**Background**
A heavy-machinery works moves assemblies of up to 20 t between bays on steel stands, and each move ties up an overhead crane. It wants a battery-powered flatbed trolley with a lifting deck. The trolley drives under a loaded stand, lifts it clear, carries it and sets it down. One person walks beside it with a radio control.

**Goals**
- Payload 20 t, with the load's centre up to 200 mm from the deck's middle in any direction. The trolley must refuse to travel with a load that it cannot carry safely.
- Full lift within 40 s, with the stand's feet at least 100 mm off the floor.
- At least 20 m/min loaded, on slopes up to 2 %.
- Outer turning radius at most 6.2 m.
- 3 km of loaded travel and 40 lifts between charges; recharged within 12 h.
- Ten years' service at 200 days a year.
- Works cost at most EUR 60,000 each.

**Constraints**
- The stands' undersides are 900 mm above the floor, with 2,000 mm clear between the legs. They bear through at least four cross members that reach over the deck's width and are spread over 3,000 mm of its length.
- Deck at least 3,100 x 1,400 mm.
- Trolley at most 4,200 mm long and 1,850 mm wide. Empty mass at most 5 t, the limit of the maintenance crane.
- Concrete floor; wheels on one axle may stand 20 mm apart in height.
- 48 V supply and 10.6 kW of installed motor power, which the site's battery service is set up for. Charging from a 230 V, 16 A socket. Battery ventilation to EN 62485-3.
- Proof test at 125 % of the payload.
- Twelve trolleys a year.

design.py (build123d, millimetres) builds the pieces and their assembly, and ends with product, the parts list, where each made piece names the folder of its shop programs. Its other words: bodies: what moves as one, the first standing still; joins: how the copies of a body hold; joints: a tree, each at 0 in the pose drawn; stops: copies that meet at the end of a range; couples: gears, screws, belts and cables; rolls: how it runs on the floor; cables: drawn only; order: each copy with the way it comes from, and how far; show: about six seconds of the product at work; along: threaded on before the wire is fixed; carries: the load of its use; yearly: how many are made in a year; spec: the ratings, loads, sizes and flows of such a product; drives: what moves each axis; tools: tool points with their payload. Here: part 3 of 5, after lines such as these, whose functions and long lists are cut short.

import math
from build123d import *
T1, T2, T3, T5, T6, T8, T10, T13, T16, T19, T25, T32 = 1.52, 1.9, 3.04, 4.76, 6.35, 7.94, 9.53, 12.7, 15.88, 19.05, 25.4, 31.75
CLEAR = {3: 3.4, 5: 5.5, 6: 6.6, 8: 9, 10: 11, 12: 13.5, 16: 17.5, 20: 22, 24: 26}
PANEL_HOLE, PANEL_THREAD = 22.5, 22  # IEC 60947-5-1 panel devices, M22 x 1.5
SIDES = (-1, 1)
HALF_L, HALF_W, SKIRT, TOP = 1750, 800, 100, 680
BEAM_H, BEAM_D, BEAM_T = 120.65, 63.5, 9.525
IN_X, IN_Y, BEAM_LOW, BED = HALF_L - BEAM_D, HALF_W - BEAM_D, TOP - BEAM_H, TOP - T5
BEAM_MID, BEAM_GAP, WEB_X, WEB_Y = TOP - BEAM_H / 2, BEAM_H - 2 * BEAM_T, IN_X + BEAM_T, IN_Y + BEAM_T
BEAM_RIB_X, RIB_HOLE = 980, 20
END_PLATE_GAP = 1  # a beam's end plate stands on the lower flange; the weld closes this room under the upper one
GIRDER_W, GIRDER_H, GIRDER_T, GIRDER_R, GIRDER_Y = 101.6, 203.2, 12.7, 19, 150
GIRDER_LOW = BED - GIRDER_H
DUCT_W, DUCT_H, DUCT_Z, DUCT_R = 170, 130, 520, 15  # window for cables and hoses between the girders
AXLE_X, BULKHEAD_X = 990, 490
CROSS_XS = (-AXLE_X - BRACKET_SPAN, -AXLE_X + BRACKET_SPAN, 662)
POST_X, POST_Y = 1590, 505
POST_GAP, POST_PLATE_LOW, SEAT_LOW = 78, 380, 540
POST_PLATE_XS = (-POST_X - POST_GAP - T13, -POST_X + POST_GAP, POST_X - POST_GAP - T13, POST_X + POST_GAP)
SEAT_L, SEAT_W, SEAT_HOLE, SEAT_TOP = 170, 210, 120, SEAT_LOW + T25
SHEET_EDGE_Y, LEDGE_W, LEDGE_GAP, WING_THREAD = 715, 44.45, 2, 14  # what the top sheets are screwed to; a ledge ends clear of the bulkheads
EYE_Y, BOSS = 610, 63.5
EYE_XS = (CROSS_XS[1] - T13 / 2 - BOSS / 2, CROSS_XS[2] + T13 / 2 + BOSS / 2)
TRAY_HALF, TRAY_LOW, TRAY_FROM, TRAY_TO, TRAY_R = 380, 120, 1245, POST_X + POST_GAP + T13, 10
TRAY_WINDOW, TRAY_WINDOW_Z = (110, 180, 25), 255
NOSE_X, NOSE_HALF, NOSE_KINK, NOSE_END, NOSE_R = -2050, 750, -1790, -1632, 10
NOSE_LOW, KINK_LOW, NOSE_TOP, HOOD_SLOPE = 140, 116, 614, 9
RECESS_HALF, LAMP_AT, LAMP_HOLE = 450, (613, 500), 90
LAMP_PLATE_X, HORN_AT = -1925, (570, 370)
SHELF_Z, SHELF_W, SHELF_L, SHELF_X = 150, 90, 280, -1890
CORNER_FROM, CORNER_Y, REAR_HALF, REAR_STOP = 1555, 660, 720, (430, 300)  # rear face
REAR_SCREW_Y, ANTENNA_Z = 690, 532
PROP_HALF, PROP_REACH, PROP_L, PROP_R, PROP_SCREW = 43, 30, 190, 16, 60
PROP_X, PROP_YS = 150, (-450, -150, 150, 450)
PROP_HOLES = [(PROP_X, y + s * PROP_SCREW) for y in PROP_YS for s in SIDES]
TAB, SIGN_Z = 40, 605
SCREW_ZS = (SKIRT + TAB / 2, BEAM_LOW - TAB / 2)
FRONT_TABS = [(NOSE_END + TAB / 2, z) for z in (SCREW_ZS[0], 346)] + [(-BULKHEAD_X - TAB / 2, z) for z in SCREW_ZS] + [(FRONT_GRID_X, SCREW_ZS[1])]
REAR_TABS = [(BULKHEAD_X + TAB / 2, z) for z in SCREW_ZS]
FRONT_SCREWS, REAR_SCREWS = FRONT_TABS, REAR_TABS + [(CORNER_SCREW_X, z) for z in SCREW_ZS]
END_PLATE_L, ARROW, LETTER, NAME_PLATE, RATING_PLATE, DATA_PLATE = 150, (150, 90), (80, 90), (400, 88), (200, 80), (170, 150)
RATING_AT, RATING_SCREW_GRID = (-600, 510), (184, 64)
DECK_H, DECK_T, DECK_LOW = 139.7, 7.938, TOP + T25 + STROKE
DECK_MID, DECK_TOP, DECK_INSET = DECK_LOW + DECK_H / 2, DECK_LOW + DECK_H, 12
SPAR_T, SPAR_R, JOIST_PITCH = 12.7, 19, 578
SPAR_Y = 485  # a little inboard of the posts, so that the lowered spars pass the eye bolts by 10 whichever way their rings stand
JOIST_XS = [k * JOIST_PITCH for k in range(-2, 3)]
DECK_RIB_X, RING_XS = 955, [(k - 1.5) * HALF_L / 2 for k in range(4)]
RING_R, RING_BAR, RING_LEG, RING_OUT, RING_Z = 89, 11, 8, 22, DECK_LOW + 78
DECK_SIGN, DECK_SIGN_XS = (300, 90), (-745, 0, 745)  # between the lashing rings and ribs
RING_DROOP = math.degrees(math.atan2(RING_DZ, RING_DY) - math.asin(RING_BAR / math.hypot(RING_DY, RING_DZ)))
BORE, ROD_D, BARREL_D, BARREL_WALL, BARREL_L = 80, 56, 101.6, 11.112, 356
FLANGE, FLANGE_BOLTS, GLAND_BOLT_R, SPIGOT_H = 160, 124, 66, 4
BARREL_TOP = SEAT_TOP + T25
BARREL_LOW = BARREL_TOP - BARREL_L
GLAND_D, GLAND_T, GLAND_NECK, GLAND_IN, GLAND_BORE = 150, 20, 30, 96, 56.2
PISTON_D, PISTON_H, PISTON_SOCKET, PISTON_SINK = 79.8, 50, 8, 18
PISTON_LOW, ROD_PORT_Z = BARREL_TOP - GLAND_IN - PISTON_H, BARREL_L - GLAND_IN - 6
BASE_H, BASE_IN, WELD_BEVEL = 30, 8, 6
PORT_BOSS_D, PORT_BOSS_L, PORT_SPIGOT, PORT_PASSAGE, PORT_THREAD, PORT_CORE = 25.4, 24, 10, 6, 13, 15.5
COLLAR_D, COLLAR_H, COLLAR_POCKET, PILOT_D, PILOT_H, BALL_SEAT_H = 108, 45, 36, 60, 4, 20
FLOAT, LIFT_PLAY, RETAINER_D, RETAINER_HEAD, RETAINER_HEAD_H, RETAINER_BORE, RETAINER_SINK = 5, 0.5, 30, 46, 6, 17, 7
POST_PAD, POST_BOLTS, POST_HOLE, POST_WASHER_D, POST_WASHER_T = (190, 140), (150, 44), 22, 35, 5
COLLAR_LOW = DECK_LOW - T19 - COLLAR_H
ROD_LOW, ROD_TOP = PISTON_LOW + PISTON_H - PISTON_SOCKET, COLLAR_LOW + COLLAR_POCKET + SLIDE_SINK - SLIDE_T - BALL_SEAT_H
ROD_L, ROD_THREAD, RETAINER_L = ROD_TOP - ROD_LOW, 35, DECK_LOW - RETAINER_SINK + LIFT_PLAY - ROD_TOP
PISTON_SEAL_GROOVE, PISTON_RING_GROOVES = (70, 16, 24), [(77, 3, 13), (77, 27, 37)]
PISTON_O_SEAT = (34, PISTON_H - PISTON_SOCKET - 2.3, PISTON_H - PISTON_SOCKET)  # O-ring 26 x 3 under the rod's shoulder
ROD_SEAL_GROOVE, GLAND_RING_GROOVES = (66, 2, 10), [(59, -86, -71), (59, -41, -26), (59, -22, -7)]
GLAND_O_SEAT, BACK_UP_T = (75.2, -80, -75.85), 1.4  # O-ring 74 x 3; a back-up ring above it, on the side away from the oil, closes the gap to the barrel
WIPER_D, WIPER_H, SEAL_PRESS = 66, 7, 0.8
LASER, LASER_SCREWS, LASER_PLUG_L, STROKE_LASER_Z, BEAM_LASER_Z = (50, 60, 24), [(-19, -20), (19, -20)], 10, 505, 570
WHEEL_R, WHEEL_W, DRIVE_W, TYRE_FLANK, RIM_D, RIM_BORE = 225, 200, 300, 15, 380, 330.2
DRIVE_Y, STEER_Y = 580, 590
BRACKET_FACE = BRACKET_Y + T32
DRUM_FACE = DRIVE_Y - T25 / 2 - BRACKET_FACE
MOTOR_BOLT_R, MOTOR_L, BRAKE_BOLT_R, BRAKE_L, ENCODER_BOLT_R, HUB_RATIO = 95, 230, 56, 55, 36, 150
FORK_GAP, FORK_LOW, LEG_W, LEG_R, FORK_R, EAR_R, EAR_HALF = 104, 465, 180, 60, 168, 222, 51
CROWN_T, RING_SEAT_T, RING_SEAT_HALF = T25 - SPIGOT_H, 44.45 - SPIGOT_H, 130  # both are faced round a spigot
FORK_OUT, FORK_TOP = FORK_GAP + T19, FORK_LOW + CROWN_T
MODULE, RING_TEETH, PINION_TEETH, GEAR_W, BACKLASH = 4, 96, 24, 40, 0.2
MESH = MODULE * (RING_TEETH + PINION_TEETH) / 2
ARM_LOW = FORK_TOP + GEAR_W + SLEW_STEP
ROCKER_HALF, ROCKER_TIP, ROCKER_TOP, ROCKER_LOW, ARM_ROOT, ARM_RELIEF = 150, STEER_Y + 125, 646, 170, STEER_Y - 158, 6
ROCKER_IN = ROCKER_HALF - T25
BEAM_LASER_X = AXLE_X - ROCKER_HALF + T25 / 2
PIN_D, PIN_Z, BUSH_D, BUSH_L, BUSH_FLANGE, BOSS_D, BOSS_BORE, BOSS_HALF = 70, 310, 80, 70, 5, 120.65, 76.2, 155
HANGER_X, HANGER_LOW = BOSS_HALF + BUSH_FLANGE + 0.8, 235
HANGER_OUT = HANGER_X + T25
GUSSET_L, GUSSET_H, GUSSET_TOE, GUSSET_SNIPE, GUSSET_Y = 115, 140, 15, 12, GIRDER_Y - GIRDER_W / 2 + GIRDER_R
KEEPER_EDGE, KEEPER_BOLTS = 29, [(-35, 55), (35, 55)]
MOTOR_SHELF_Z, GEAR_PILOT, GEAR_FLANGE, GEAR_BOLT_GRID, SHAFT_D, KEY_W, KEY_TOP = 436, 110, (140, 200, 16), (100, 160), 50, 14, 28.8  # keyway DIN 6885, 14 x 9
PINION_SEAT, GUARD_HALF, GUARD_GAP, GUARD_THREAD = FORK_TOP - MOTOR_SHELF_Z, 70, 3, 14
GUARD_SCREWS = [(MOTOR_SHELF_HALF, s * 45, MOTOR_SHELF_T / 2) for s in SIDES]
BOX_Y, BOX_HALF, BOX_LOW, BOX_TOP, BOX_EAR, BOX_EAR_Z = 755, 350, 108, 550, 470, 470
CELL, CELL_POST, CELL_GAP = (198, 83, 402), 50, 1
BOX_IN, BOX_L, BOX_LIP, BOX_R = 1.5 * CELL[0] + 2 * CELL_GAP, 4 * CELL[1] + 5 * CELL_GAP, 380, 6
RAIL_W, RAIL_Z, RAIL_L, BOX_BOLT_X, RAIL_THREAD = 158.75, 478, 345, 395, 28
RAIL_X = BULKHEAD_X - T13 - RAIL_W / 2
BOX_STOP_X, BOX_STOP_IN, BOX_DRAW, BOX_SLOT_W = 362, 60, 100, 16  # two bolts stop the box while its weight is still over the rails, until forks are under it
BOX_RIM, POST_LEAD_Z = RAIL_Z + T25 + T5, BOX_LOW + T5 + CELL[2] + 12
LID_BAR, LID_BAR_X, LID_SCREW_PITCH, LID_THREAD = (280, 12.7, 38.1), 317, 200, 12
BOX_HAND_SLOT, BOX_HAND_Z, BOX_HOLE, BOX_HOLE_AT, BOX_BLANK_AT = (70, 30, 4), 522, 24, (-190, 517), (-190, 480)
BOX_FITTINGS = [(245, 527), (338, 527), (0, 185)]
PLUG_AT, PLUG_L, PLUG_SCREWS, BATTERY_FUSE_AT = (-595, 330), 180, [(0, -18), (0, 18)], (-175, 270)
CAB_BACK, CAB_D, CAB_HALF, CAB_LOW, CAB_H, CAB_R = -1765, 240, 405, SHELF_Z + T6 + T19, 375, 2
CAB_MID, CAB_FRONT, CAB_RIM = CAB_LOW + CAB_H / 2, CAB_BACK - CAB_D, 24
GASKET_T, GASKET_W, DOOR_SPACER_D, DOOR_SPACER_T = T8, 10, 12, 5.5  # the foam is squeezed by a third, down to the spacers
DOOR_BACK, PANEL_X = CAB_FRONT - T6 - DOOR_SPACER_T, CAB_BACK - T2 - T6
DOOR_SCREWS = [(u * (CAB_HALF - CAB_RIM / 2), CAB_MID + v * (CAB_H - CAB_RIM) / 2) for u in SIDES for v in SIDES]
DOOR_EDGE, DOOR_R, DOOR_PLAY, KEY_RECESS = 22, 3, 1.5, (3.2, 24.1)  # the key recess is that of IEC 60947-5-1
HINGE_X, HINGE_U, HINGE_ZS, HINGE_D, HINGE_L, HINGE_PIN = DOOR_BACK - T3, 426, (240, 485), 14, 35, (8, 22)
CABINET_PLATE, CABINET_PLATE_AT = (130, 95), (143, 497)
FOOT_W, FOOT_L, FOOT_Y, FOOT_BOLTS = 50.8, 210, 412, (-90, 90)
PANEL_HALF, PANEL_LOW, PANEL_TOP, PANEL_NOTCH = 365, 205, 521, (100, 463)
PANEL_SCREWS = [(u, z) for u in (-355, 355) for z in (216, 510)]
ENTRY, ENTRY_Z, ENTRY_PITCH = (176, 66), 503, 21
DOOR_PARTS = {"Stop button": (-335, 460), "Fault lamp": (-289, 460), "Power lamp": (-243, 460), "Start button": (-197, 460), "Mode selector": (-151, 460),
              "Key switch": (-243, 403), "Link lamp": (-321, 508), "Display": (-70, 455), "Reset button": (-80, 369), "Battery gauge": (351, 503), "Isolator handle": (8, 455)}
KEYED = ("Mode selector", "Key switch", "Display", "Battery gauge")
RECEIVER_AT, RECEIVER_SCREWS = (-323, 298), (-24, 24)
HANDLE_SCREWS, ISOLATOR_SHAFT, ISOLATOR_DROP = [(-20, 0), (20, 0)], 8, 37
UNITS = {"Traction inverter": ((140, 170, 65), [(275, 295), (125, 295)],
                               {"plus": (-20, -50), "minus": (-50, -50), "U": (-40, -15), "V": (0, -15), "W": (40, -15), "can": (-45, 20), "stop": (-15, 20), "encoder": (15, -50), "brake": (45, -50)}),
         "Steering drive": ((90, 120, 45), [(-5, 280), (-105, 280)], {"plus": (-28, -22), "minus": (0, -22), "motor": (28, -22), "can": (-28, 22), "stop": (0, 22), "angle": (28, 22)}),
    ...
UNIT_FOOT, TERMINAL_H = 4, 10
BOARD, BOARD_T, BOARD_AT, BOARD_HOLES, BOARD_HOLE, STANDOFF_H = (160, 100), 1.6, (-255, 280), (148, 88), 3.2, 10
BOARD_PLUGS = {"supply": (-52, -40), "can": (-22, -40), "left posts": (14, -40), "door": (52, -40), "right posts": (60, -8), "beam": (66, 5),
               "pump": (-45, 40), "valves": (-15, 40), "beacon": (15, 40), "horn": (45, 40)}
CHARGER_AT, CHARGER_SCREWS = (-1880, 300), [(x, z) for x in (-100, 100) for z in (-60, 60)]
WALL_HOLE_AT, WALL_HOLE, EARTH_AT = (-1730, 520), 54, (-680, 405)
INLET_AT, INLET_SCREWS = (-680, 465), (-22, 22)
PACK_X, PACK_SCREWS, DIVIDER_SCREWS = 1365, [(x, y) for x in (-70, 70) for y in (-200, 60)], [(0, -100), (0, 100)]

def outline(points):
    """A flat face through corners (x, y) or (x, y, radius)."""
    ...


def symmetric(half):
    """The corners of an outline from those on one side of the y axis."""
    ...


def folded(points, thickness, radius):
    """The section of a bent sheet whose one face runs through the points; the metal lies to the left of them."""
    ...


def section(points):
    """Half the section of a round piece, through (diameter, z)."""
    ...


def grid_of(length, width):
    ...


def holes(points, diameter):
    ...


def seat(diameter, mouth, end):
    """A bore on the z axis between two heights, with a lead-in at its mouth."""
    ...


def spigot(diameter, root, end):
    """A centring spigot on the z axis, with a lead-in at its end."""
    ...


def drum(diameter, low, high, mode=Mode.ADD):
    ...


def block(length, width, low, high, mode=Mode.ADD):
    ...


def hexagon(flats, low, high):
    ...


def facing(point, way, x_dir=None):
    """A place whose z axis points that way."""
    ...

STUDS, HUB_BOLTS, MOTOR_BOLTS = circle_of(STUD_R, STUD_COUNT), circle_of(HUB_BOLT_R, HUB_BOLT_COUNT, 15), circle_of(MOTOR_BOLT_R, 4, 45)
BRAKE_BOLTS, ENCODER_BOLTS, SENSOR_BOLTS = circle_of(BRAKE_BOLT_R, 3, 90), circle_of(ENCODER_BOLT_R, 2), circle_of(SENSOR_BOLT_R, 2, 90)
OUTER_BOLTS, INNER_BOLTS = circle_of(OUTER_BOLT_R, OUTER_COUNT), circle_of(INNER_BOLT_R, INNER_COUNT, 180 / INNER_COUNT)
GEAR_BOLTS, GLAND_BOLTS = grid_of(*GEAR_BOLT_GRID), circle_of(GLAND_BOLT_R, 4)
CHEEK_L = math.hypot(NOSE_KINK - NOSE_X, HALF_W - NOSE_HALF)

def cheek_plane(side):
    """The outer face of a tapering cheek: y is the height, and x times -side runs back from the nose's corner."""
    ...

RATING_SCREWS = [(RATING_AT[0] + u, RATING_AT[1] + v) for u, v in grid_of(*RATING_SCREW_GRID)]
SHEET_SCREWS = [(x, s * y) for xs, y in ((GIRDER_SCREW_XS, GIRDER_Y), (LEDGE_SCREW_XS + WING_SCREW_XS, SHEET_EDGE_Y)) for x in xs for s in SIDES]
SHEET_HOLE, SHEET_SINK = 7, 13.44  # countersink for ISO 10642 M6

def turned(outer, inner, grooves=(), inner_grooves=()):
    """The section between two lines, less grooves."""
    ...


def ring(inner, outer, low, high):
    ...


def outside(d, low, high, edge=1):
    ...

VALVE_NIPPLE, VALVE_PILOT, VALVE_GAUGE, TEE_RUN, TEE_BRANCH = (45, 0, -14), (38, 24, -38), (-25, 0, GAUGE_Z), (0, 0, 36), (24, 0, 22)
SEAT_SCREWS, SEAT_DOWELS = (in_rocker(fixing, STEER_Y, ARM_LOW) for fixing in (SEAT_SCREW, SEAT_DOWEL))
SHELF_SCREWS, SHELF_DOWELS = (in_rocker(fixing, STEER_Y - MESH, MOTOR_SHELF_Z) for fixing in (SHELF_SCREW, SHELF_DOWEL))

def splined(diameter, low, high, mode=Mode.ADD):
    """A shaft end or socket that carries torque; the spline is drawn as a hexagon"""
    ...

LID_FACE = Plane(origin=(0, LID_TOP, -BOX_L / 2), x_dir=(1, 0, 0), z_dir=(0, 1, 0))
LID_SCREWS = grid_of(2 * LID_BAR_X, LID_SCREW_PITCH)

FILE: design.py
def make_battery_plug():
    """Both halves of the connector, mated along x, with their pull handle."""
    with BuildPart() as piece:
        block(60, 70, 0, 34)
        block(PLUG_L, 64, 3, 31)
        with Locations((-35, 0)):
            block(14, 60, 31, 62)
            block(14, 40, 36, 54, Mode.SUBTRACT)
        with Locations(*PLUG_SCREWS):
            Hole(4, 20)
    return piece.part


# Cabinet: x is u, y the height over the floor, z points to the nose
SHELL_LINE = [(CAB_LOW, CAB_D), (CAB_LOW, 0), (CAB_LOW + CAB_H, 0), (CAB_LOW + CAB_H, CAB_D)]


def make_cabinet_shell():
    """Top, back and floor in one, with the back's outer face at z = 0."""
    with BuildPart() as piece:
        with BuildSketch(Plane.YZ):
            add(folded(SHELL_LINE, T2, CAB_R))
        extrude(amount=CAB_HALF - T2, both=True)
        with BuildSketch():
            with Locations((0, ENTRY_Z)):
                RectangleRounded(*ENTRY, 10)
            with Locations(*PANEL_SCREWS):
                Circle(CLEAR[6] / 2)
        extrude(amount=T2, mode=Mode.SUBTRACT)
    return piece.part


def make_cabinet_side():
    with BuildPart() as piece:
        extrude(outline([(0, CAB_LOW, CAB_R + T2), (CAB_D, CAB_LOW), (CAB_D, CAB_LOW + CAB_H), (0, CAB_LOW + CAB_H, CAB_R + T2)]), T2)
    return piece.part


def cabinet_opening():
    RectangleRounded(2 * (CAB_HALF - CAB_RIM), CAB_H - 2 * CAB_RIM, 10, mode=Mode.SUBTRACT)


def make_cabinet_frame():
    with BuildPart() as piece:
        with BuildSketch():
            with Locations((0, CAB_MID)):
                RectangleRounded(2 * CAB_HALF, CAB_H, 2)
                cabinet_opening()
            holes(DOOR_SCREWS, 6)
        extrude(amount=T6)
    return piece.part


def make_door_gasket():
    with BuildPart() as piece:
        with BuildSketch():
            with Locations((0, CAB_MID)):
                RectangleRounded(2 * (CAB_HALF - CAB_RIM + GASKET_W), CAB_H - 2 * (CAB_RIM - GASKET_W), 10 + GASKET_W)
                cabinet_opening()
        extrude(amount=GASKET_T)
    return piece.part


def make_door_spacer():
    return ring(6.4, DOOR_SPACER_D, 0, DOOR_SPACER_T)


def make_cabinet_foot():
    with BuildPart() as piece:
        block(FOOT_L, FOOT_W, -T19 / 2, T19 / 2)
        with Locations(*[(x, 0) for x in FOOT_BOLTS]):
            Hole(4)
    return piece.part


DOOR_LOW, DOOR_TOP = (CAB_MID + s * (CAB_H / 2 + DOOR_PLAY + T3) for s in SIDES)
DOOR_LINE = [(DOOR_TOP, T3 - DOOR_EDGE), (DOOR_TOP, T3), (DOOR_LOW, T3), (DOOR_LOW, T3 - DOOR_EDGE)]
HANDLE_HOLES = [(DOOR_PARTS["Isolator handle"][0] + u, DOOR_PARTS["Isolator handle"][1] + v) for u, v in HANDLE_SCREWS]


def make_door():
    """Its folded edges stiffen it, and lap over the cabinet's top and floor."""
    key_w, key_reach = KEY_RECESS
    with BuildPart() as piece:
        with BuildSketch(Plane.YZ):
            add(folded(DOOR_LINE, T3, DOOR_R))
        extrude(amount=CAB_HALF, both=True)
        with BuildSketch():
            with Locations(*DOOR_SCREWS):
                Circle(CLEAR[6] / 2)
            with Locations(*DOOR_PARTS.values()):
                Circle(PANEL_HOLE / 2)
            with Locations(*[DOOR_PARTS[name] for name in KEYED]):
                Rectangle(key_w, key_reach - PANEL_HOLE / 2, align=(Align.CENTER, Align.MIN))
            with Locations(*HANDLE_HOLES, *[(RECEIVER_AT[0], RECEIVER_AT[1] + v) for v in RECEIVER_SCREWS]):
                Circle(CLEAR[5] / 2)
        extrude(amount=T3, mode=Mode.SUBTRACT)
    return piece.part


# The two halves of a weld-on hinge: their axis is z, x points to the tail, and they meet at z = 0
HINGE_REACH = HINGE_U - CAB_HALF


def make_hinge_pin():
    """Its flag lies on the cabinet's side."""
    frame = T3 + DOOR_SPACER_T
    with BuildPart() as piece:
        extrude(outline([(0, 0), (4, -4), (frame + 4, HINGE_REACH - 5), (frame + 25, HINGE_REACH - 5), (frame + 25, HINGE_REACH), (frame, HINGE_REACH)]), -HINGE_L)
        drum(HINGE_D, -HINGE_L, 0)
        spigot(HINGE_PIN[0], 0, HINGE_PIN[1])
    return piece.part


def make_hinge_socket():
    """Its flag lies on the door's back."""
    with BuildPart() as piece:
        extrude(outline([(0, 0), (HINGE_D / 2, 0), (HINGE_D / 2, HINGE_REACH + 12), (T3, HINGE_REACH + 12), (T3, HINGE_REACH), (0, HINGE_REACH)]).moved(Pos(0, 0, 1)), HINGE_L - 1)
        drum(HINGE_D, 0, HINGE_L)
        seat(HINGE_PIN[0] + 0.2, 0, HINGE_PIN[1] + 2)
    return piece.part


def unit_holes(name):
    """Two screws at the ends of a unit's longer side."""
    width, height, _ = UNITS[name][0]
    return [(s * (width / 2 - 8), 0) if width > height else (0, s * (height / 2 - 8)) for s in SIDES]


UNIT_SCREWS = [(u + x, z + y) for name, (_, places, _) in UNITS.items() for u, z in places for x, y in unit_holes(name)]
STANDOFFS = [(BOARD_AT[0] + x, BOARD_AT[1] + y) for x, y in grid_of(*BOARD_HOLES)]


def make_cooling_plate():
    with BuildPart() as piece:
        with BuildSketch():
            add(outline(symmetric([(PANEL_HALF, PANEL_LOW, 5), (PANEL_HALF, PANEL_TOP, 5), (PANEL_NOTCH[0], PANEL_TOP, 5), (*PANEL_NOTCH, 5)])))
            holes(PANEL_SCREWS, 6)
            holes(UNIT_SCREWS, 5)
            holes(STANDOFFS, 3)
        extrude(amount=T6)
    return piece.part


def make_unit(name):
    """A bought unit for the cooling plate: foot, case and terminals; the shrouds over these are left out"""
    (width, height, depth), _, terminals = UNITS[name]
    with BuildPart() as piece:
        with BuildSketch():
            RectangleRounded(width, height, 3)
            holes(unit_holes(name), CLEAR[5])
        extrude(amount=UNIT_FOOT)
        with BuildSketch():
            RectangleRounded(*((width - 34, height) if width > height else (width, height - 34)), 5)
        extrude(amount=depth)
        with Locations(*terminals.values()):
            drum(12, depth, depth + TERMINAL_H)
    return piece.part


def make_controller_board():
    with BuildPart() as piece:
        with BuildSketch():
            Rectangle(*BOARD)
            holes(grid_of(*BOARD_HOLES), BOARD_HOLE)
        extrude(amount=BOARD_T)
    return piece.part


def make_standoff():
    with BuildPart() as piece:
        hexagon(5.5, 0, STANDOFF_H)
        drum(3, -5, 0)
        drum(3, STANDOFF_H - 7, STANDOFF_H, Mode.SUBTRACT)
    return piece.part


# Cables that leave the cabinet: y, row and diameter in the cable entry; they keep that place along the duct
PHASES = "UVW"
HAND_LEADS = {"U": (72, -1, 11), "V": (58, -1, 11), "W": (44, -1, 11), "brake": (72, 0, 5), "encoder": (60, 0, 8), "steering": (46, 0, 11), "angle": (33, 0, 6),
              "front pressure": (34, 1, 5), "front stroke": (26, 1, 5), "rear pressure": (18, 1, 5), "rear stroke": (10, 1, 5)}
LEADS = {f"{hand} {name}": (side * y, row, d) for side, hand in zip(SIDES, ("left", "right")) for name, (y, row, d) in HAND_LEADS.items()}
LEADS |= {"battery minus": (-24, -1, 18), "valves": (0, -1, 7), "battery plus": (24, -1, 18), "pump plus": (-20, 0, 11), "rear stops": (0, 0, 7), "pump minus": (20, 0, 11),
          "charger plus": (-72, 1, 7), "charger minus": (-58, 1, 7), "interlock": (-46, 1, 5), "antenna": (0, 1, 5), "horn": (46, 1, 5), "beacon": (66, 1, 5), "beam": (-9, 0, 5)}


def lane(name):
    y, row, _ = LEADS[name]
    return y, ENTRY_Z + row * ENTRY_PITCH


def grommet(width, height, radius, sheet, lip):
    with BuildPart() as piece:
        with BuildSketch(Plane.XY.offset(-2)):
            RectangleRounded(width + 2 * lip, height + 2 * lip, radius + lip)
        extrude(amount=sheet + 4)
        with BuildSketch():
            Rectangle(2 * width, 2 * height)
            RectangleRounded(width, height, radius, mode=Mode.SUBTRACT)
        extrude(amount=sheet, mode=Mode.SUBTRACT)
    return piece.part


def make_cable_entry():
    with BuildPart() as piece:
        add(grommet(*ENTRY, 10, T2, 3))
        for name, (_, _, diameter) in LEADS.items():
            with Locations((-lane(name)[0], lane(name)[1] - ENTRY_Z)):
                Hole(diameter / 2 + 0.3)
    return piece.part


def edge_grommet(width, height, radius, sheet):
    with BuildPart() as piece:
        add(grommet(width, height, radius, sheet, 3))
        with BuildSketch():
            RectangleRounded(width - 6, height - 6, radius - 3)
        extrude(amount=2 * sheet, both=True, mode=Mode.SUBTRACT)
    return piece.part


def make_duct_grommet():
    return edge_grommet(DUCT_W, DUCT_H, DUCT_R, T13)


def make_tray_grommet():
    return edge_grommet(*TRAY_WINDOW, T6)


def make_wall_grommet():
    with BuildPart() as piece:
        revolve(turned([(WALL_HOLE + 8, -2), (WALL_HOLE + 8, T6 + 2)], [(WALL_HOLE - 6, -2), (WALL_HOLE - 6, T6 + 2)], [(WALL_HOLE, 0, T6)]), Axis.Z)
    return piece.part


# Panel devices: z = 0 is the panel's face
NECK, PANEL_NUT_H = 40, 6


def panel_device(head):
    """head: its line in front of the panel, as (diameter, z)."""
    with BuildPart() as piece:
        revolve(section([(0, -NECK), (19, -NECK), (19, -18), (PANEL_THREAD, -18), (PANEL_THREAD, 0), *head, (0, head[-1][1])]), Axis.Z)
    return piece.part


def make_stop_button():
    return panel_device([(30, 0), (30, 8), (20, 10), (20, 16), (36, 16), (36, 23), (24, 28)])


def make_lamp():
    return panel_device([(30, 0), (30, 6), (26, 7), (25, 15), (16, 19)])


def make_push_button():
    return panel_device([(30, 0), (30, 10), (24, 11), (24, 14), (21, 15)])


def make_link_lamp():
    return panel_device([(26, 0), (25, 2), (14, 3), (10, 7)])


def key_lug():
    """It lies in the door's key recess."""
    with Locations((0, PANEL_THREAD / 2)):
        block(KEY_RECESS[0] - 0.4, 3, 0.5 - T3, 0)


def make_mode_selector():
    with BuildPart() as piece:
        add(make_push_button())
        key_lug()
        block(7, 28, 14, 28)
    return piece.part


def make_key_switch():
    """With its key, from which the spare one hangs on a ring; all are drawn as one"""
    with BuildPart() as piece:
        add(make_push_button())
        key_lug()
        block(2, 9, 14, 22)
        with Locations(facing((0, 0, 31), (1, 0, 0))):
            drum(24, -1.5, 1.5)
        with Locations((0, -17, 34)):
            Torus(17, 1)
        with Locations(facing((0, -40, 34), (1, 0, 0))):
            drum(18, -1, 1)
        with Locations((0, -60)):
            block(2, 30, 31, 37)
    return piece.part


def panel_meter(width, height, depth):
    with BuildPart() as piece:
        add(panel_device([(26, 0), (26, 1)]))
        key_lug()
        with BuildSketch():
            RectangleRounded(width, height, 4)
        extrude(amount=depth)
        block(width - 14, height - 14, depth - 1, depth, Mode.SUBTRACT)
    return piece.part


def make_display():
    return panel_meter(82, 77, 12)


def make_battery_gauge():
    return panel_meter(48, 30, 5)


def make_isolator_handle():
    """Two screws hold it from behind; its socket takes the isolator's shaft as the door shuts."""
    with BuildPart() as piece:
        revolve(section([(0, -18), (PANEL_THREAD, -18), (PANEL_THREAD, 0), (62, 0), (62, 8), (44, 14), (0, 14)]), Axis.Z)
        with Locations(Rot(0, 0, -45)):
            block(12, 58, 10, 34)
        block(ISOLATOR_SHAFT + 1.4, ISOLATOR_SHAFT + 1.4, -18, -4, Mode.SUBTRACT)
        with Locations(*HANDLE_SCREWS):
            drum(5, 0, 10, Mode.SUBTRACT)
    return piece.part


def make_isolator():
    """It sits on the cooling plate with its heavy cables, and its square shaft reaches the handle in the door."""
    with BuildPart() as piece:
        add(make_unit("Isolator"))
        with Locations((0, ISOLATOR_DROP)):
            block(ISOLATOR_SHAFT, ISOLATOR_SHAFT, 0, PANEL_X - HINGE_X - 6)
    return piece.part


def make_beacon():
    return panel_device([(72, 0), (72, 22), (66, 24), (62, 78), (50, 92), (24, 98)])


def make_horn():
    return panel_device([(50, 0), (50, 18), (92, 24), (92, 40), (40, 46)])


def make_antenna():
    return panel_device([(46, 0), (46, 10), (36, 16)])


def make_panel_nut():
    with BuildPart() as piece:
        hexagon(27, 0, PANEL_NUT_H)
        Hole(PANEL_THREAD / 2)
    return piece.part


def make_receiver():
    with BuildPart() as piece:
        block(90, 110, -36, 0)
        fillet(piece.edges().filter_by(Axis.Z), 6)
        with Locations(*[(0, v) for v in RECEIVER_SCREWS]):
            Hole(2.5, 15)
    return piece.part


def make_charger():
    with BuildPart() as piece:
        block(240, 160, 0, 65)
        with GridLocations(20, 1, 12, 1):
            block(4, 160, 65, 85)
        with Locations(*CHARGER_SCREWS):
            Hole(3, 12)
    return piece.part


def make_charging_inlet():
    """Its capped socket points along x, at the notch in the cover."""
    with BuildPart() as piece:
        block(60, 70, 0, 64)
        with Locations(facing((0, 0, 32), (1, 0, 0))):
            drum(48, 0, 52)
            drum(58, 52, 62)
        with Locations(*[(0, v) for v in INLET_SCREWS]):
            Hole(4, 20)
    return piece.part


LOCK_WASHER_T, LUG_T, LUG_TIP = 0.7, 0.8, (-20, 0, 2.5)


def make_earth_washer():
    """Its teeth bite into the bare steel; they are not drawn"""
    return ring(6.4, 11, 0, LOCK_WASHER_T)


def make_earth_lug():
    with BuildPart() as piece:
        drum(11, 0, LUG_T)
        with Locations((LUG_TIP[0] / 2, 0)):
            block(-LUG_TIP[0], 5, 0, LUG_T)
        with Locations(facing(LUG_TIP, (1, 0, 0))):
            drum(4.6, 0, 9)
        Hole(3.25)
    return piece.part


# Standard screws and nuts
def make_cap_screw(size, length):
    head = {3: 5.5, 5: 8.5, 6: 10, 8: 13, 10: 16, 12: 18, 16: 24}[size]
    with BuildPart() as piece:
        drum(size, -length, 0)
        drum(head, 0, size)
        splined(0.95 * size, size / 2, size, Mode.SUBTRACT)
    return piece.part


def make_button_screw(size, length):
    head, high = {5: (9.5, 2.75), 6: (10.5, 3.3), 8: (14, 4.4)}[size]
    with BuildPart() as piece:
        revolve(section([(0, -length), (size, -length), (size, 0), (head, 0), (head, 0.15 * high), (0.8 * head, 0.6 * high), (0.45 * head, high), (0, high)]), Axis.Z)
        splined(0.7 * size, 0.35 * high, high, Mode.SUBTRACT)
    return piece.part


def make_sheet_screw():
    with BuildPart() as piece:
        revolve(section([(0, -16), (6, -16), (6, (6 - SHEET_SINK) / 2), (SHEET_SINK, 0), (0, 0)]), Axis.Z)
        splined(4.6, -2.4, 0, Mode.SUBTRACT)
    return piece.part

def make_hex_bolt(size, length):
    flats, high = {6: (10, 4), 8: (13, 5.3), 10: (16, 6.4), 12: (18, 7.5), 16: (24, 10)}[size]
    with BuildPart() as piece:
        drum(size, -length, 0)
        hexagon(flats, 0, high)
    return piece.part


def make_dowel(diameter, length):
    with BuildPart() as piece:
        revolve(section([(0, 0), *outside(diameter, 0, length, diameter / 10), (0, length)]), Axis.Z)
    return piece.part


def make_wheel_nut():
    with BuildPart() as piece:
        hexagon(30, 0, 18)
        Hole(10)
    return piece.part


# Places. Pairs run left (-y), right (+y); the four posts run front left, front right, rear left, rear right
ABOUT, OVER = Rot(0, 0, 180), Rot(180, 0, 0)
BOTH_WAYS = (Location(), ABOUT)


def across(x):
    """A plate that stands across the cart, from x toward the tail."""
    return Plane.YZ.offset(x).location


def along(side, y, thickness):
    """A plate that stands along the cart, from y outward."""
    return Pos(0, side * (y + thickness / 2) + thickness / 2) * Plane.XZ.location


def outward(side, x, y, z):
    """z points out of the cart's side, y up."""
    return facing((x, side * y, z), (0, side, 0), (-side, 0, 0))


def forward(x):
    """z points to the nose, y up."""
    return facing((x, 0, 0), (-1, 0, 0), (0, -1, 0))


def inboard(side, x, y, z=0):
    """Upright, with x pointing to the cart's middle line."""
    return Pos(x, side * y, z) * Rot(0, 0, -90 * side)


def each(frames, *places):
    return [frame * place for frame in frames for place in places]


def spots(points, z=0, turn=Location()):
    return [Pos(x, y, z) * turn for x, y in points]


def lift(z):
    return Pos(0, 0, z)


def on_rocker(points, turn=Location()):
    """On the outer faces of the two rocker plates, the front one first, with z pointing out."""
    return each([PIVOT], *spots(points, -ROCKER_HALF, OVER * turn), *spots(points, ROCKER_HALF, turn))


POSTS = [inboard(side, end * POST_X, POST_Y) for end in SIDES for side in SIDES]
SQUARE_POSTS = [Pos(end * POST_X, side * POST_Y) for end in SIDES for side in SIDES]
PORTS = each(POSTS, facing((BARREL_D / 2, 0, BARREL_LOW + ROD_PORT_Z), (1, 0, 0), (0, 0, -1)))
HUBS = [outward(side, -AXLE_X, BRACKET_FACE, WHEEL_R) for side in SIDES]
MOTORS = each(HUBS, lift(-T32))
DRIVE_WHEELS, FREE_WHEELS = ([outward(side, x, y, WHEEL_R) for side in SIDES] for x, y in ((-AXLE_X, DRIVE_Y), (AXLE_X, STEER_Y)))
KINGPINS = [inboard(side, AXLE_X, STEER_Y) for side in SIDES]
GEARMOTORS = each(KINGPINS, Pos(MESH, 0, MOTOR_SHELF_Z))
PINIONS = each(GEARMOTORS, Rot(0, 0, 180 / PINION_TEETH))
PIVOT = Pos(0, 0, PIN_Z) * across(AXLE_X)
STROKE_LASERS = [Pos(0, side * POST_Y, STROKE_LASER_Z) * face for face in (across(POST_PLATE_XS[1] + T13), forward(POST_PLATE_XS[2])) for side in SIDES]
BEAM_LASER = outward(-1, BEAM_LASER_X, GIRDER_Y + GIRDER_W / 2, BEAM_LASER_Z) * ABOUT
BOXES = [outward(side, 0, BOX_Y - T5, 0) for side in SIDES]
PLUGS = [way * Pos(0, *PLUG_AT) * forward(BULKHEAD_X - T13) for way in BOTH_WAYS]
BATTERY_FUSE = Pos(0, *BATTERY_FUSE_AT) * forward(BULKHEAD_X - T13)
CELLS = [Pos(i * (CELL[0] + CELL_GAP), -BOX_Y + T5 + CELL_GAP + CELL[1] / 2 + j * (CELL[1] + CELL_GAP), BOX_LOW + T5) for j in range(4) for i in (1, 0, -1)]
CABINET, PANEL_FACE, DOOR = forward(CAB_BACK), forward(PANEL_X), forward(DOOR_BACK - T3)
LAMP_PLATE, REAR_FACE = forward(LAMP_PLATE_X), across(WEB_X + T5)
BEACON, HORN = (LAMP_PLATE * Pos(-y, z) for y, z in (LAMP_AT, HORN_AT))
REAR_STOPS = [REAR_FACE * Pos(side * REAR_STOP[0], REAR_STOP[1]) for side in SIDES]
ANTENNA = REAR_FACE * Pos(0, ANTENNA_Z)
NUTTED = [name for name in DOOR_PARTS if name != "Isolator handle"]
HINGES = [Pos(HINGE_X, -HINGE_U, z) for z in HINGE_ZS]
CHARGER = outward(-1, CHARGER_AT[0], RECESS_HALF + T6, CHARGER_AT[1])
INLET, EARTH = (Pos(0, *at) * forward(POST_PLATE_XS[1]) for at in (INLET_AT, EARTH_AT))
PACK, DIVIDER = Pos(PACK_X, 0, TRAY_LOW + T6), Pos(POST_X, 0, TRAY_LOW + T6)
SADDLES = [outward(side, x, IN_Y + DECK_T, RING_Z) for side in SIDES for x in RING_XS]
DUCT_XS = [*POST_PLATE_XS, *(x - T13 / 2 for x in CROSS_XS), -BULKHEAD_X, BULKHEAD_X - T13]
END_PLATE_XS = (-HALF_L + END_PLATE_L / 2, WEB_X - END_PLATE_L / 2)
DECK_END_X = (JOIST_PITCH + HALF_L - DECK_INSET) / 2
HOOD = Pos(NOSE_X, 0, NOSE_TOP) * Rot(0, -HOOD_SLOPE, 0)

PLACES = {
    "Girder": [Pos(0, side * GIRDER_Y, BED - GIRDER_H / 2) for side in SIDES],
    "Girder cap": [Pos(0, side * GIRDER_Y) * across(x) for side in SIDES for x in (-IN_X - T6, IN_X)],
    "Side beam": [outward(side, 0, IN_Y, BEAM_MID) for side in SIDES],
    "End beam": each(BOTH_WAYS, lift(BEAM_MID) * forward(-IN_X)),
    "Beam rib": [way * Pos(x + T13 / 2, -WEB_Y, BEAM_MID) * forward(0) for way in BOTH_WAYS for x in (-BEAM_RIB_X, BEAM_RIB_X)],
    "Beam end plate": [outward(side, x, HALF_W - T6, BEAM_MID - END_PLATE_GAP / 2) for side in SIDES for x in END_PLATE_XS],
    "Post plate": [across(x) for x in DUCT_XS[:4]],
    "Cross plate": [across(x) for x in DUCT_XS[4:7]],
    "Bulkhead": [across(x) for x in DUCT_XS[7:]],
    "Cylinder seat": each(POSTS, lift(SEAT_LOW)),
    "Drive bracket": MOTORS,
    "Hanger": each([PIVOT], lift(-HANGER_OUT), lift(HANGER_X)),
    "Hanger gusset": [Pos(AXLE_X, 0, GIRDER_LOW) * way * Pos(HANGER_OUT, 0) * along(side, GUSSET_Y, T16) for way in (ABOUT, Location()) for side in SIDES],
    "Rock pad": [Pos(AXLE_X, side * GIRDER_Y, GIRDER_LOW - T13) for side in SIDES],
    "Eye boss": [Pos(x, side * EYE_Y, BED - BOSS) for x in EYE_XS for side in SIDES],
    "Sheet ledge": [Pos(0, side * (IN_Y - LEDGE_W / 2), BED - BEAM_T / 2) * Rot(90 * (side + 1), 0, 0) for side in SIDES],
    "Battery rail": [box * Pos(end * RAIL_X, RAIL_Z + T25 / 2) * Rot(0, 0, 90 * (end - 1)) * Rot(-90, 0, 0) for box in BOXES for end in SIDES],
    "Cover tab": [outward(side, x, HALF_W - T8, z) for side in SIDES for x, z in FRONT_TABS + REAR_TABS],
    "Pack tray": [Location()],
    "Plug wall": [forward(POST_PLATE_XS[1] + T13 + T6), across(POST_PLATE_XS[1] + T13)],
    "Nose": [Location()],
    "Hood": [HOOD],
    "Deck prop": each([HOOD], *[facing((PROP_X, y, T6 + T8 + PROP_HALF), (0, 1, 0), (0, 0, 1)) for y in PROP_YS]),
    "Prop screw": each([HOOD], *spots(PROP_HOLES, T6 + T8)),
    "Nose wall": [along(side, RECESS_HALF, T6) for side in SIDES],
    "Cabinet shelf": [Pos(SHELF_X, 0, SHELF_Z) * way * Pos(0, -RECESS_HALF) for way in BOTH_WAYS],
    "Lamp plate": [across(LAMP_PLATE_X)],
    "Rear corner": [Pos(WEB_X, side * HALF_W, (SKIRT + BEAM_LOW) / 2) * Rot(90 * (side + 1), 0, 0) for side in SIDES],
    "Front cover": [along(side, HALF_W, T3) for side in SIDES],
    "Rear cover": [along(side, HALF_W, T3) for side in SIDES],
    "Cover screw": [outward(side, x, HALF_W + T3, z) for side in SIDES for x, z in FRONT_SCREWS + REAR_SCREWS],
    "Rear plate": [across(WEB_X)],
    "Rear plate screw": each([REAR_FACE], *spots([(side * REAR_SCREW_Y, z) for side in SIDES for z in SCREW_ZS])),
    "Front top sheet": [lift(BED)],
    "Middle top sheet": [lift(BED)],
    "Rear top sheet": [lift(BED)],
    "Sheet screw": spots(SHEET_SCREWS, TOP),
    "Eye bolt": [Pos(x, side * EYE_Y, TOP) for x in EYE_XS for side in SIDES],
    "Direction plate": [outward(side, x, HALF_W, z) for side in SIDES for x, z in ((NOSE_KINK + 4 + ARROW[0] / 2, SIGN_Z), (END_PLATE_XS[1], BEAM_MID))],
    "Side plate": [cheek_plane(side).location * Pos(-side * (CHEEK_L - 4 - LETTER[0] / 2), SIGN_Z) for side in SIDES],
    "Name plate": [outward(side, 0, WEB_Y, BEAM_MID) for side in SIDES],
    "Rating plate": [Pos(0, *RATING_AT) * forward(NOSE_X)],
    "Rating screw": [Pos(0, *at) * forward(NOSE_X - T1) for at in RATING_SCREWS],
    "Battery plate": each(BOXES, Pos(0, 400, T5)),
    "Cabinet plate": [DOOR * Pos(*CABINET_PLATE_AT)],

    "Deck spar": [way * Pos(0, SPAR_Y, DECK_MID) for way in (ABOUT, Location())],
    "Deck joist": [lift(DECK_MID) * across(x - BEAM_D / 2) for x in JOIST_XS],
    "Deck outrigger": [Pos(0, side * (IN_Y + SPAR_Y + DECK_H / 2) / 2, DECK_MID) * across(x - T13 / 2) for side in SIDES for x in JOIST_XS],
    "Deck side beam": [outward(side, 0, IN_Y, DECK_MID) for side in SIDES],
    "Deck end beam": each(BOTH_WAYS, lift(DECK_MID) * forward(-IN_X)),
    "Deck rib": [way * Pos(x + T13 / 2, -IN_Y - DECK_T, DECK_MID) * forward(0) for way in BOTH_WAYS for x in (-DECK_RIB_X, DECK_RIB_X)],
    "Deck end plate": [Pos(end * DECK_END_X, 0, DECK_TOP) for end in SIDES],
    "Deck middle plate": [lift(DECK_TOP)],
    "Deck sign": [outward(side, x, IN_Y + DECK_T, DECK_MID) for side in SIDES for x in DECK_SIGN_XS] + each(BOTH_WAYS, lift(DECK_MID) * forward(-IN_X - DECK_T)),
    "Deck pad": [Pos(x, side * GIRDER_Y, DECK_LOW - T25) for x in JOIST_XS if x for side in SIDES],
    "Lashing saddle": SADDLES,
    "Lashing ring": each(SADDLES, lift(RING_OUT) * Rot(90 + RING_DROOP, 0, 0)),

    "Barrel": each(POSTS, lift(BARREL_LOW)),
    "Cylinder base": each(POSTS, lift(BARREL_LOW)),
    "Cylinder flange": each(POSTS, lift(SEAT_TOP)),
    "Flange screw": each(POSTS, *spots(grid_of(FLANGE_BOLTS, FLANGE_BOLTS), BARREL_TOP)),
    "Gland": each(POSTS, lift(BARREL_TOP)),
    "Gland screw": each(POSTS, *spots(GLAND_BOLTS, BARREL_TOP + GLAND_T)),
    "Gland O-ring": each(POSTS, lift(BARREL_TOP + sum(GLAND_O_SEAT[1:]) / 2)),
    "Gland back-up ring": each(POSTS, lift(BARREL_TOP + GLAND_O_SEAT[2])),
    "Rod seal": each(POSTS, lift(BARREL_TOP)),
    "Rod wear ring": each(POSTS, *[lift(BARREL_TOP + low) for _, low, _ in GLAND_RING_GROOVES]),
    "Wiper": each(POSTS, lift(BARREL_TOP + GLAND_NECK - WIPER_H)),
    "Piston": each(POSTS, lift(PISTON_LOW)),
    "Piston seal": each(POSTS, lift(PISTON_LOW)),
    "Piston wear ring": each(POSTS, *[lift(PISTON_LOW + low) for _, low, _ in PISTON_RING_GROOVES]),
    "Piston O-ring": each(POSTS, lift(PISTON_LOW + sum(PISTON_O_SEAT[1:]) / 2)),
    "Piston screw": each(POSTS, lift(PISTON_LOW + PISTON_SINK) * OVER),
    "Rod": each(POSTS, lift(ROD_LOW)),
    "Ball seat": each(POSTS, lift(ROD_TOP)),
    "Slide washer": each(POSTS, lift(ROD_TOP + BALL_SEAT_H)),
    "Rod collar": each(POSTS, lift(COLLAR_LOW)),
    "Rod buffer": each(POSTS, lift(COLLAR_LOW)),
    "Post pad": each(SQUARE_POSTS, lift(DECK_LOW - T19)),
    "Rod retainer": each(POSTS, lift(ROD_TOP)),
    "Rod screw": each(POSTS, lift(ROD_TOP + RETAINER_L + RETAINER_HEAD_H)),
    "Post washer": each(SQUARE_POSTS, *spots(grid_of(*POST_BOLTS), DECK_LOW - T19, OVER)),
    "Post bolt": each(SQUARE_POSTS, *spots(grid_of(*POST_BOLTS), DECK_LOW - T19 - POST_WASHER_T, OVER)),
    "Holding valve": each(POSTS, lift(BARREL_LOW - BASE_H)),
    "Port boss": PORTS,
    "Port fitting": each(PORTS, lift(PORT_BOSS_L)),
    "Pressure sensor": each(POSTS, lift(BARREL_LOW - BASE_H) * facing(VALVE_GAUGE, (-1, 0, 0))),
    "Laser sensor": [*STROKE_LASERS, BEAM_LASER],
    "Laser screw": each([*STROKE_LASERS, BEAM_LASER], *spots(LASER_SCREWS, LASER[2])),
    "Power pack": [PACK],
    "Flow divider": [DIVIDER],
    "Pack bolt": each([PACK], *spots(PACK_SCREWS, -T6, OVER)) + each([DIVIDER], *spots(DIVIDER_SCREWS, -T6, OVER)),

    **dict.fromkeys(("Drive rim", "Drive tyre", "Drive tyre band"), DRIVE_WHEELS),
    **dict.fromkeys(("Wheel rim", "Tyre", "Tyre band"), FREE_WHEELS),
    "Drive disc": each(HUBS, lift(DRUM_FACE)),
    "Wheel nut": each(HUBS, *spots(STUDS, DRUM_FACE + T25)),
    "Hub spindle": HUBS,
    "Hub drum": HUBS,
    "Hub sun shaft": HUBS,
    "Hub screw": each(HUBS, *spots(HUB_BOLTS, -T32, OVER)),
    "Motor stator": MOTORS,
    "Motor rotor": MOTORS,
    "Motor screw": each(MOTORS, *spots(MOTOR_BOLTS, -14, OVER)),
    "Brake body": each(MOTORS, lift(-MOTOR_L)),
    "Brake disc": each(MOTORS, lift(-MOTOR_L)),
    "Brake screw": each(MOTORS, *spots(BRAKE_BOLTS, -MOTOR_L - BRAKE_L, OVER)),
    "Motor encoder": each(MOTORS, lift(-MOTOR_L - BRAKE_L)),
    "Encoder screw": each(MOTORS, *spots(ENCODER_BOLTS, -MOTOR_L - BRAKE_L - 4, OVER)),

    "Rocker plate": each([PIVOT], lift(-ROCKER_HALF), lift(ROCKER_IN)),
    "Rocker boss": [PIVOT * Rot(0, 0, -90)],
    "Grease nipple": [Pos(AXLE_X, 0, PIN_Z - BOSS_D / 2) * OVER],
    "Rocker bush": each([PIVOT], lift(-BOSS_HALF) * OVER, lift(BOSS_HALF)),
    "Rocker pin": [PIVOT],
    "Keeper": [PIVOT * lift(HANGER_OUT)],
    "Keeper bolt": each([PIVOT], *spots(KEEPER_BOLTS, HANGER_OUT + T10)),
    "Ring seat": each(KINGPINS, lift(ARM_LOW)),
    "Seat dowel": on_rocker(SEAT_DOWELS, OVER),
    "Seat screw": on_rocker(SEAT_SCREWS),
    "Motor shelf": GEARMOTORS,
    "Shelf dowel": on_rocker(SHELF_DOWELS, OVER),
    "Shelf screw": on_rocker(SHELF_SCREWS),
    "Slewing race": each(KINGPINS, lift(ARM_LOW)),
    "Race screw": each(KINGPINS, *spots(INNER_BOLTS, ARM_LOW + RING_SEAT_T)),
    "Slewing gear": each(KINGPINS, lift(FORK_TOP)),
    "Gear screw": each(KINGPINS, *spots(OUTER_BOLTS, FORK_TOP + GEAR_W - 13)),
    "Fork crown": each(KINGPINS, lift(FORK_LOW)),
    "Fork ear": each(KINGPINS, *[lift(FORK_LOW) * way for way in BOTH_WAYS]),
    "Fork leg": each(FREE_WHEELS, lift(-FORK_OUT), lift(FORK_GAP)),
    "Sensor magnet": each(KINGPINS, lift(FORK_TOP + SPIGOT_H)),
    "Angle sensor": each(KINGPINS, lift(ARM_LOW + RING_SEAT_T)),
    "Sensor screw": each(KINGPINS, *spots(SENSOR_BOLTS, ARM_LOW + RING_SEAT_T + 4)),
    "Gearmotor": GEARMOTORS,
    "Gearmotor screw": each(GEARMOTORS, *spots(GEAR_BOLTS, -GEAR_FLANGE[2], OVER)),
    "Gearmotor shaft": PINIONS,
    "Pinion": each(PINIONS, lift(PINION_SEAT)),
    "Pinion washer": each(PINIONS, lift(PINION_SEAT + GEAR_W)),
    "Pinion bolt": each(PINIONS, lift(PINION_SEAT + GEAR_W + T6)),
    "Pinion guard": GEARMOTORS,
    "Guard side": each(GEARMOTORS, *[along(side, GUARD_HALF, T2) for side in SIDES]),
    "Guard screw": each(GEARMOTORS, *[facing(at, (1, 0, 0)) * lift(T2) for at in GUARD_SCREWS]),
    "Ring guard": each(KINGPINS, lift(FORK_LOW + T19) * Rot(0, 0, 90)),
    "Wheel hub": FREE_WHEELS,
    "Free disc": each(FREE_WHEELS, lift(-T25 / 2)),
    **{name: each(FREE_WHEELS, OVER, Location()) for name in ("Bearing cup", "Bearing cone", "Hub seal", "Seal sleeve")},
    "Bearing spacer": FREE_WHEELS,
    "Axle": FREE_WHEELS,
    "Axle washer": each(FREE_WHEELS, lift(-FORK_OUT - T16)),
    "Axle bolt": each(FREE_WHEELS, lift(-FORK_OUT - T16) * OVER),

    "Battery tray": BOXES,
    "Battery front": BOXES,
    "Battery back": each(BOXES, lift(-BOX_L - T5)),
    "Lid bar": each(BOXES, *[facing((end * LID_BAR_X, BOX_RIM, -BOX_L / 2), (0, 1, 0), (0, 0, 1)) for end in SIDES]),
    "Battery lid": BOXES,
    "Lid screw": each([box * LID_FACE.location for box in BOXES], *spots(LID_SCREWS)),
    "Battery bolt": each(BOXES, *spots([(end * BOX_BOLT_X, RAIL_Z + T25 / 2) for end in SIDES], T5)),
    "Battery fitting": each(BOXES, *spots(BOX_FITTINGS, T5)),
    "Blanking plug": each(BOXES, Pos(*BOX_BLANK_AT, T5)),
    "Box stop bolt": each(BOXES, *[facing((end * BOX_STOP_X, RAIL_Z, -BOX_STOP_IN), (0, -1, 0)) for end in SIDES]),
    "Cell": each(BOTH_WAYS, *CELLS),
    "Battery plug": PLUGS,
    "Battery fuse": [BATTERY_FUSE],
    "Fuse screw": each([BATTERY_FUSE], *spots(unit_holes("Main fuse"), UNIT_FOOT)),
    "Plug screw": each(PLUGS, *spots(PLUG_SCREWS, -T13, OVER)),

    "Cabinet shell": [CABINET],
    "Cabinet side": [Pos(CAB_BACK, side * (CAB_HALF - T2 / 2) - T2 / 2) * outward(1, 0, 0, 0) for side in SIDES],
    "Cabinet frame": [forward(CAB_FRONT)],
    "Cabinet foot": [Pos(SHELF_X, side * FOOT_Y, CAB_LOW - T19 / 2) for side in SIDES],
    "Cabinet bolt": spots([(SHELF_X + x, side * FOOT_Y) for side in SIDES for x in FOOT_BOLTS], SHELF_Z, OVER),
    "Door gasket": [forward(CAB_FRONT - T6)],
    "Door spacer": each([forward(CAB_FRONT - T6)], *spots(DOOR_SCREWS)),
    "Door": [forward(DOOR_BACK)],
    "Door screw": each([DOOR], *spots(DOOR_SCREWS)),
    "Hinge pin": HINGES,
    "Hinge socket": HINGES,
    "Cooling plate": [forward(CAB_BACK - T2)],
    "Plate screw": each([CABINET], *spots(PANEL_SCREWS, 0, OVER)),
    "Cable entry": [CABINET * Pos(0, ENTRY_Z)],
    "Duct grommet": [across(x) * Pos(0, DUCT_Z) for x in DUCT_XS],
    "Tray grommet": [outward(side, POST_X, TRAY_HALF - T6, TRAY_WINDOW_Z) for side in SIDES],
    **{name: each([PANEL_FACE], *spots(places)) for name, (_, places, _) in UNITS.items()},
    "Unit screw": each([PANEL_FACE], *spots(UNIT_SCREWS, UNIT_FOOT)),
    "Standoff": each([PANEL_FACE], *spots(STANDOFFS)),
    "Controller board": [PANEL_FACE * Pos(*BOARD_AT, STANDOFF_H)],
    "Board screw": each([PANEL_FACE], *spots(STANDOFFS, STANDOFF_H + BOARD_T)),
    **{name: [DOOR * Pos(*at)] for name, at in DOOR_PARTS.items()},
    "Stop button": [DOOR * Pos(*DOOR_PARTS["Stop button"])] + REAR_STOPS,
    "Handle screw": each([DOOR], *spots(HANDLE_HOLES, -T3, OVER)),
    "Panel nut": each([DOOR], *spots([DOOR_PARTS[name] for name in NUTTED], -T3, OVER)) + each([*REAR_STOPS, ANTENNA], lift(-T5) * OVER) + each([BEACON, HORN], lift(-T6) * OVER),
    "Receiver": [DOOR * Pos(*RECEIVER_AT, -T3)],
    "Receiver screw": [DOOR * Pos(RECEIVER_AT[0], RECEIVER_AT[1] + v) for v in RECEIVER_SCREWS],
    "Beacon": [BEACON],
    "Horn": [HORN],
    "Antenna": [ANTENNA],
    "Charger": [CHARGER],
    "Charger screw": each([CHARGER], *spots(CHARGER_SCREWS, -T6, OVER)),
    "Wall grommet": [outward(side, WALL_HOLE_AT[0], RECESS_HALF, WALL_HOLE_AT[1]) for side in SIDES],
    "Earth washer": [EARTH],
    "Earth lug": [EARTH * lift(LOCK_WASHER_T)],
    "Earth screw": [EARTH * lift(LOCK_WASHER_T + LUG_T)],
    "Charging inlet": [INLET],
    "Inlet screw": each([INLET], *spots([(0, v) for v in INLET_SCREWS], -T13, OVER)),
}


# A cable of several cores ends on one terminal; lugs (but for the earth wire's), ties, the slack that lets the door and the battery boxes come out, and the cells' watering hoses are left out
BLACK, RED, BLUE, GREY, ORANGE = (f"{colour} rubber" for colour in ("black", "red", "blue", "grey", "orange"))
LOOM_X, DOOR_LOOM_X, RISER_U, RISER_TOP, RISER_LOW = -1948, -1962, 372, 430, 210
PLUG_X, PLUS_Z, MINUS_Z = BULKHEAD_X - T13 - 17, PLUG_AT[1] + 15, PLUG_AT[1] - 15
# A box's cells from its plus pole to its minus pole: each with the end at which its plus post stands
CELL_STRING = [(9, -1), (6, 1), (3, -1), (0, 1), (1, 1), (2, 1), (5, -1), (4, -1), (7, 1), (8, 1), (11, -1), (10, -1)]


def cable(d, finish, *route, rides=None, from_corner=0):
    """A cable through corners, which it rounds at 3.3 diameters; from that corner on it rides on another body than the frame."""
    route = [Vector(p) for p in route]
    ways = [(b - a).normalized() for a, b in zip(route, route[1:])]
    body = lambda k: rides if rides and k >= from_corner % len(route) else "frame"
    marks = [(0, route[0], ways[0])]
    for k, (before, after) in enumerate(zip(ways, ways[1:]), 1):
        reach = 3.3 * d * math.tan(math.radians(before.get_angle(after)) / 2)
        marks += [(k, route[k] - before * reach, before), (k, route[k] + after * reach, after)]
    marks.append((len(route) - 1, route[-1], ways[-1]))
    return {"d": d, "finish": finish, "through": [[body(k), [round(v, 2) for v in at], [round(v, 4) for v in way]] for k, at, way in marks]}


def point(place, *local):
    return (place * Pos(*local)).position


def terminal(name, pole, copy=0):
    (_, _, depth), _, terminals = UNITS[name]
    return point(PLACES[name][copy], *terminals[pole], depth + TERMINAL_H)


def tail(name, copy=0, shift=0):
    return point(PLACES[name][copy], 0, shift, -NECK)


def board(plug):
    return point(PLACES["Controller board"][0], *BOARD_PLUGS[plug], BOARD_T)


def receiver(v):
    return point(PLACES["Receiver"][0], 0, v, -36)


def link(d, finish, a, b, stud=12):
    """Straight, from one stud to the next."""
    step = (b - a).normalized() * stud / 2
    return cable(d, finish, a + step, b - step)


def loom(d, at, layer):
    """Wires cross the cabinet in front of the units: thin ones nearest the door, thick ones in layers. Where wires of one layer cross, they are not drawn round each other"""
    return Vector(LOOM_X + 2.2 * d + 11 * layer, at.Y, at.Z)


def wire(d, finish, a, b, layer=0):
    return cable(d, finish, a, loom(d, a, layer), loom(d, b, layer), b)


def over_hinge(number, end):
    """The corners that take a wire down the hinge side, where it twists as the door swings, and along the door to a device."""
    y = 5 * number - RISER_U
    return (LOOM_X, y, RISER_TOP), (DOOR_LOOM_X, y, RISER_LOW + 5 * number), (DOOR_LOOM_X, y + 90, RISER_LOW + 5 * number), (DOOR_LOOM_X, end.Y, end.Z), end


def door_wires():
    ends = [(GREY, terminal("Converter", "24 V"), tail("Key switch", 0, -4)), (GREY, board("supply"), tail("Key switch", 0, 4)),
            (GREY, terminal("Safety relay", "channels"), tail("Stop button")), (GREY, terminal("Safety relay", "channels"), receiver(20)),
            (GREY, terminal("Safety relay", "reset"), tail("Reset button")), (GREY, board("can"), receiver(0)), (GREY, board("can"), tail("Display")),
            (RED, terminal("Control fuse", "control"), tail("Battery gauge", 0, 4)), (BLUE, terminal("Negative bar", "control"), tail("Battery gauge", 0, -4)),
            *[(GREY, board("door"), tail(name)) for name in ("Fault lamp", "Power lamp", "Link lamp", "Start button", "Mode selector")]]
    return [cable(4, finish, start, (LOOM_X, start.Y, start.Z), *over_hinge(n, end), rides="door", from_corner=-4) for n, (finish, start, end) in enumerate(ends, 1)]
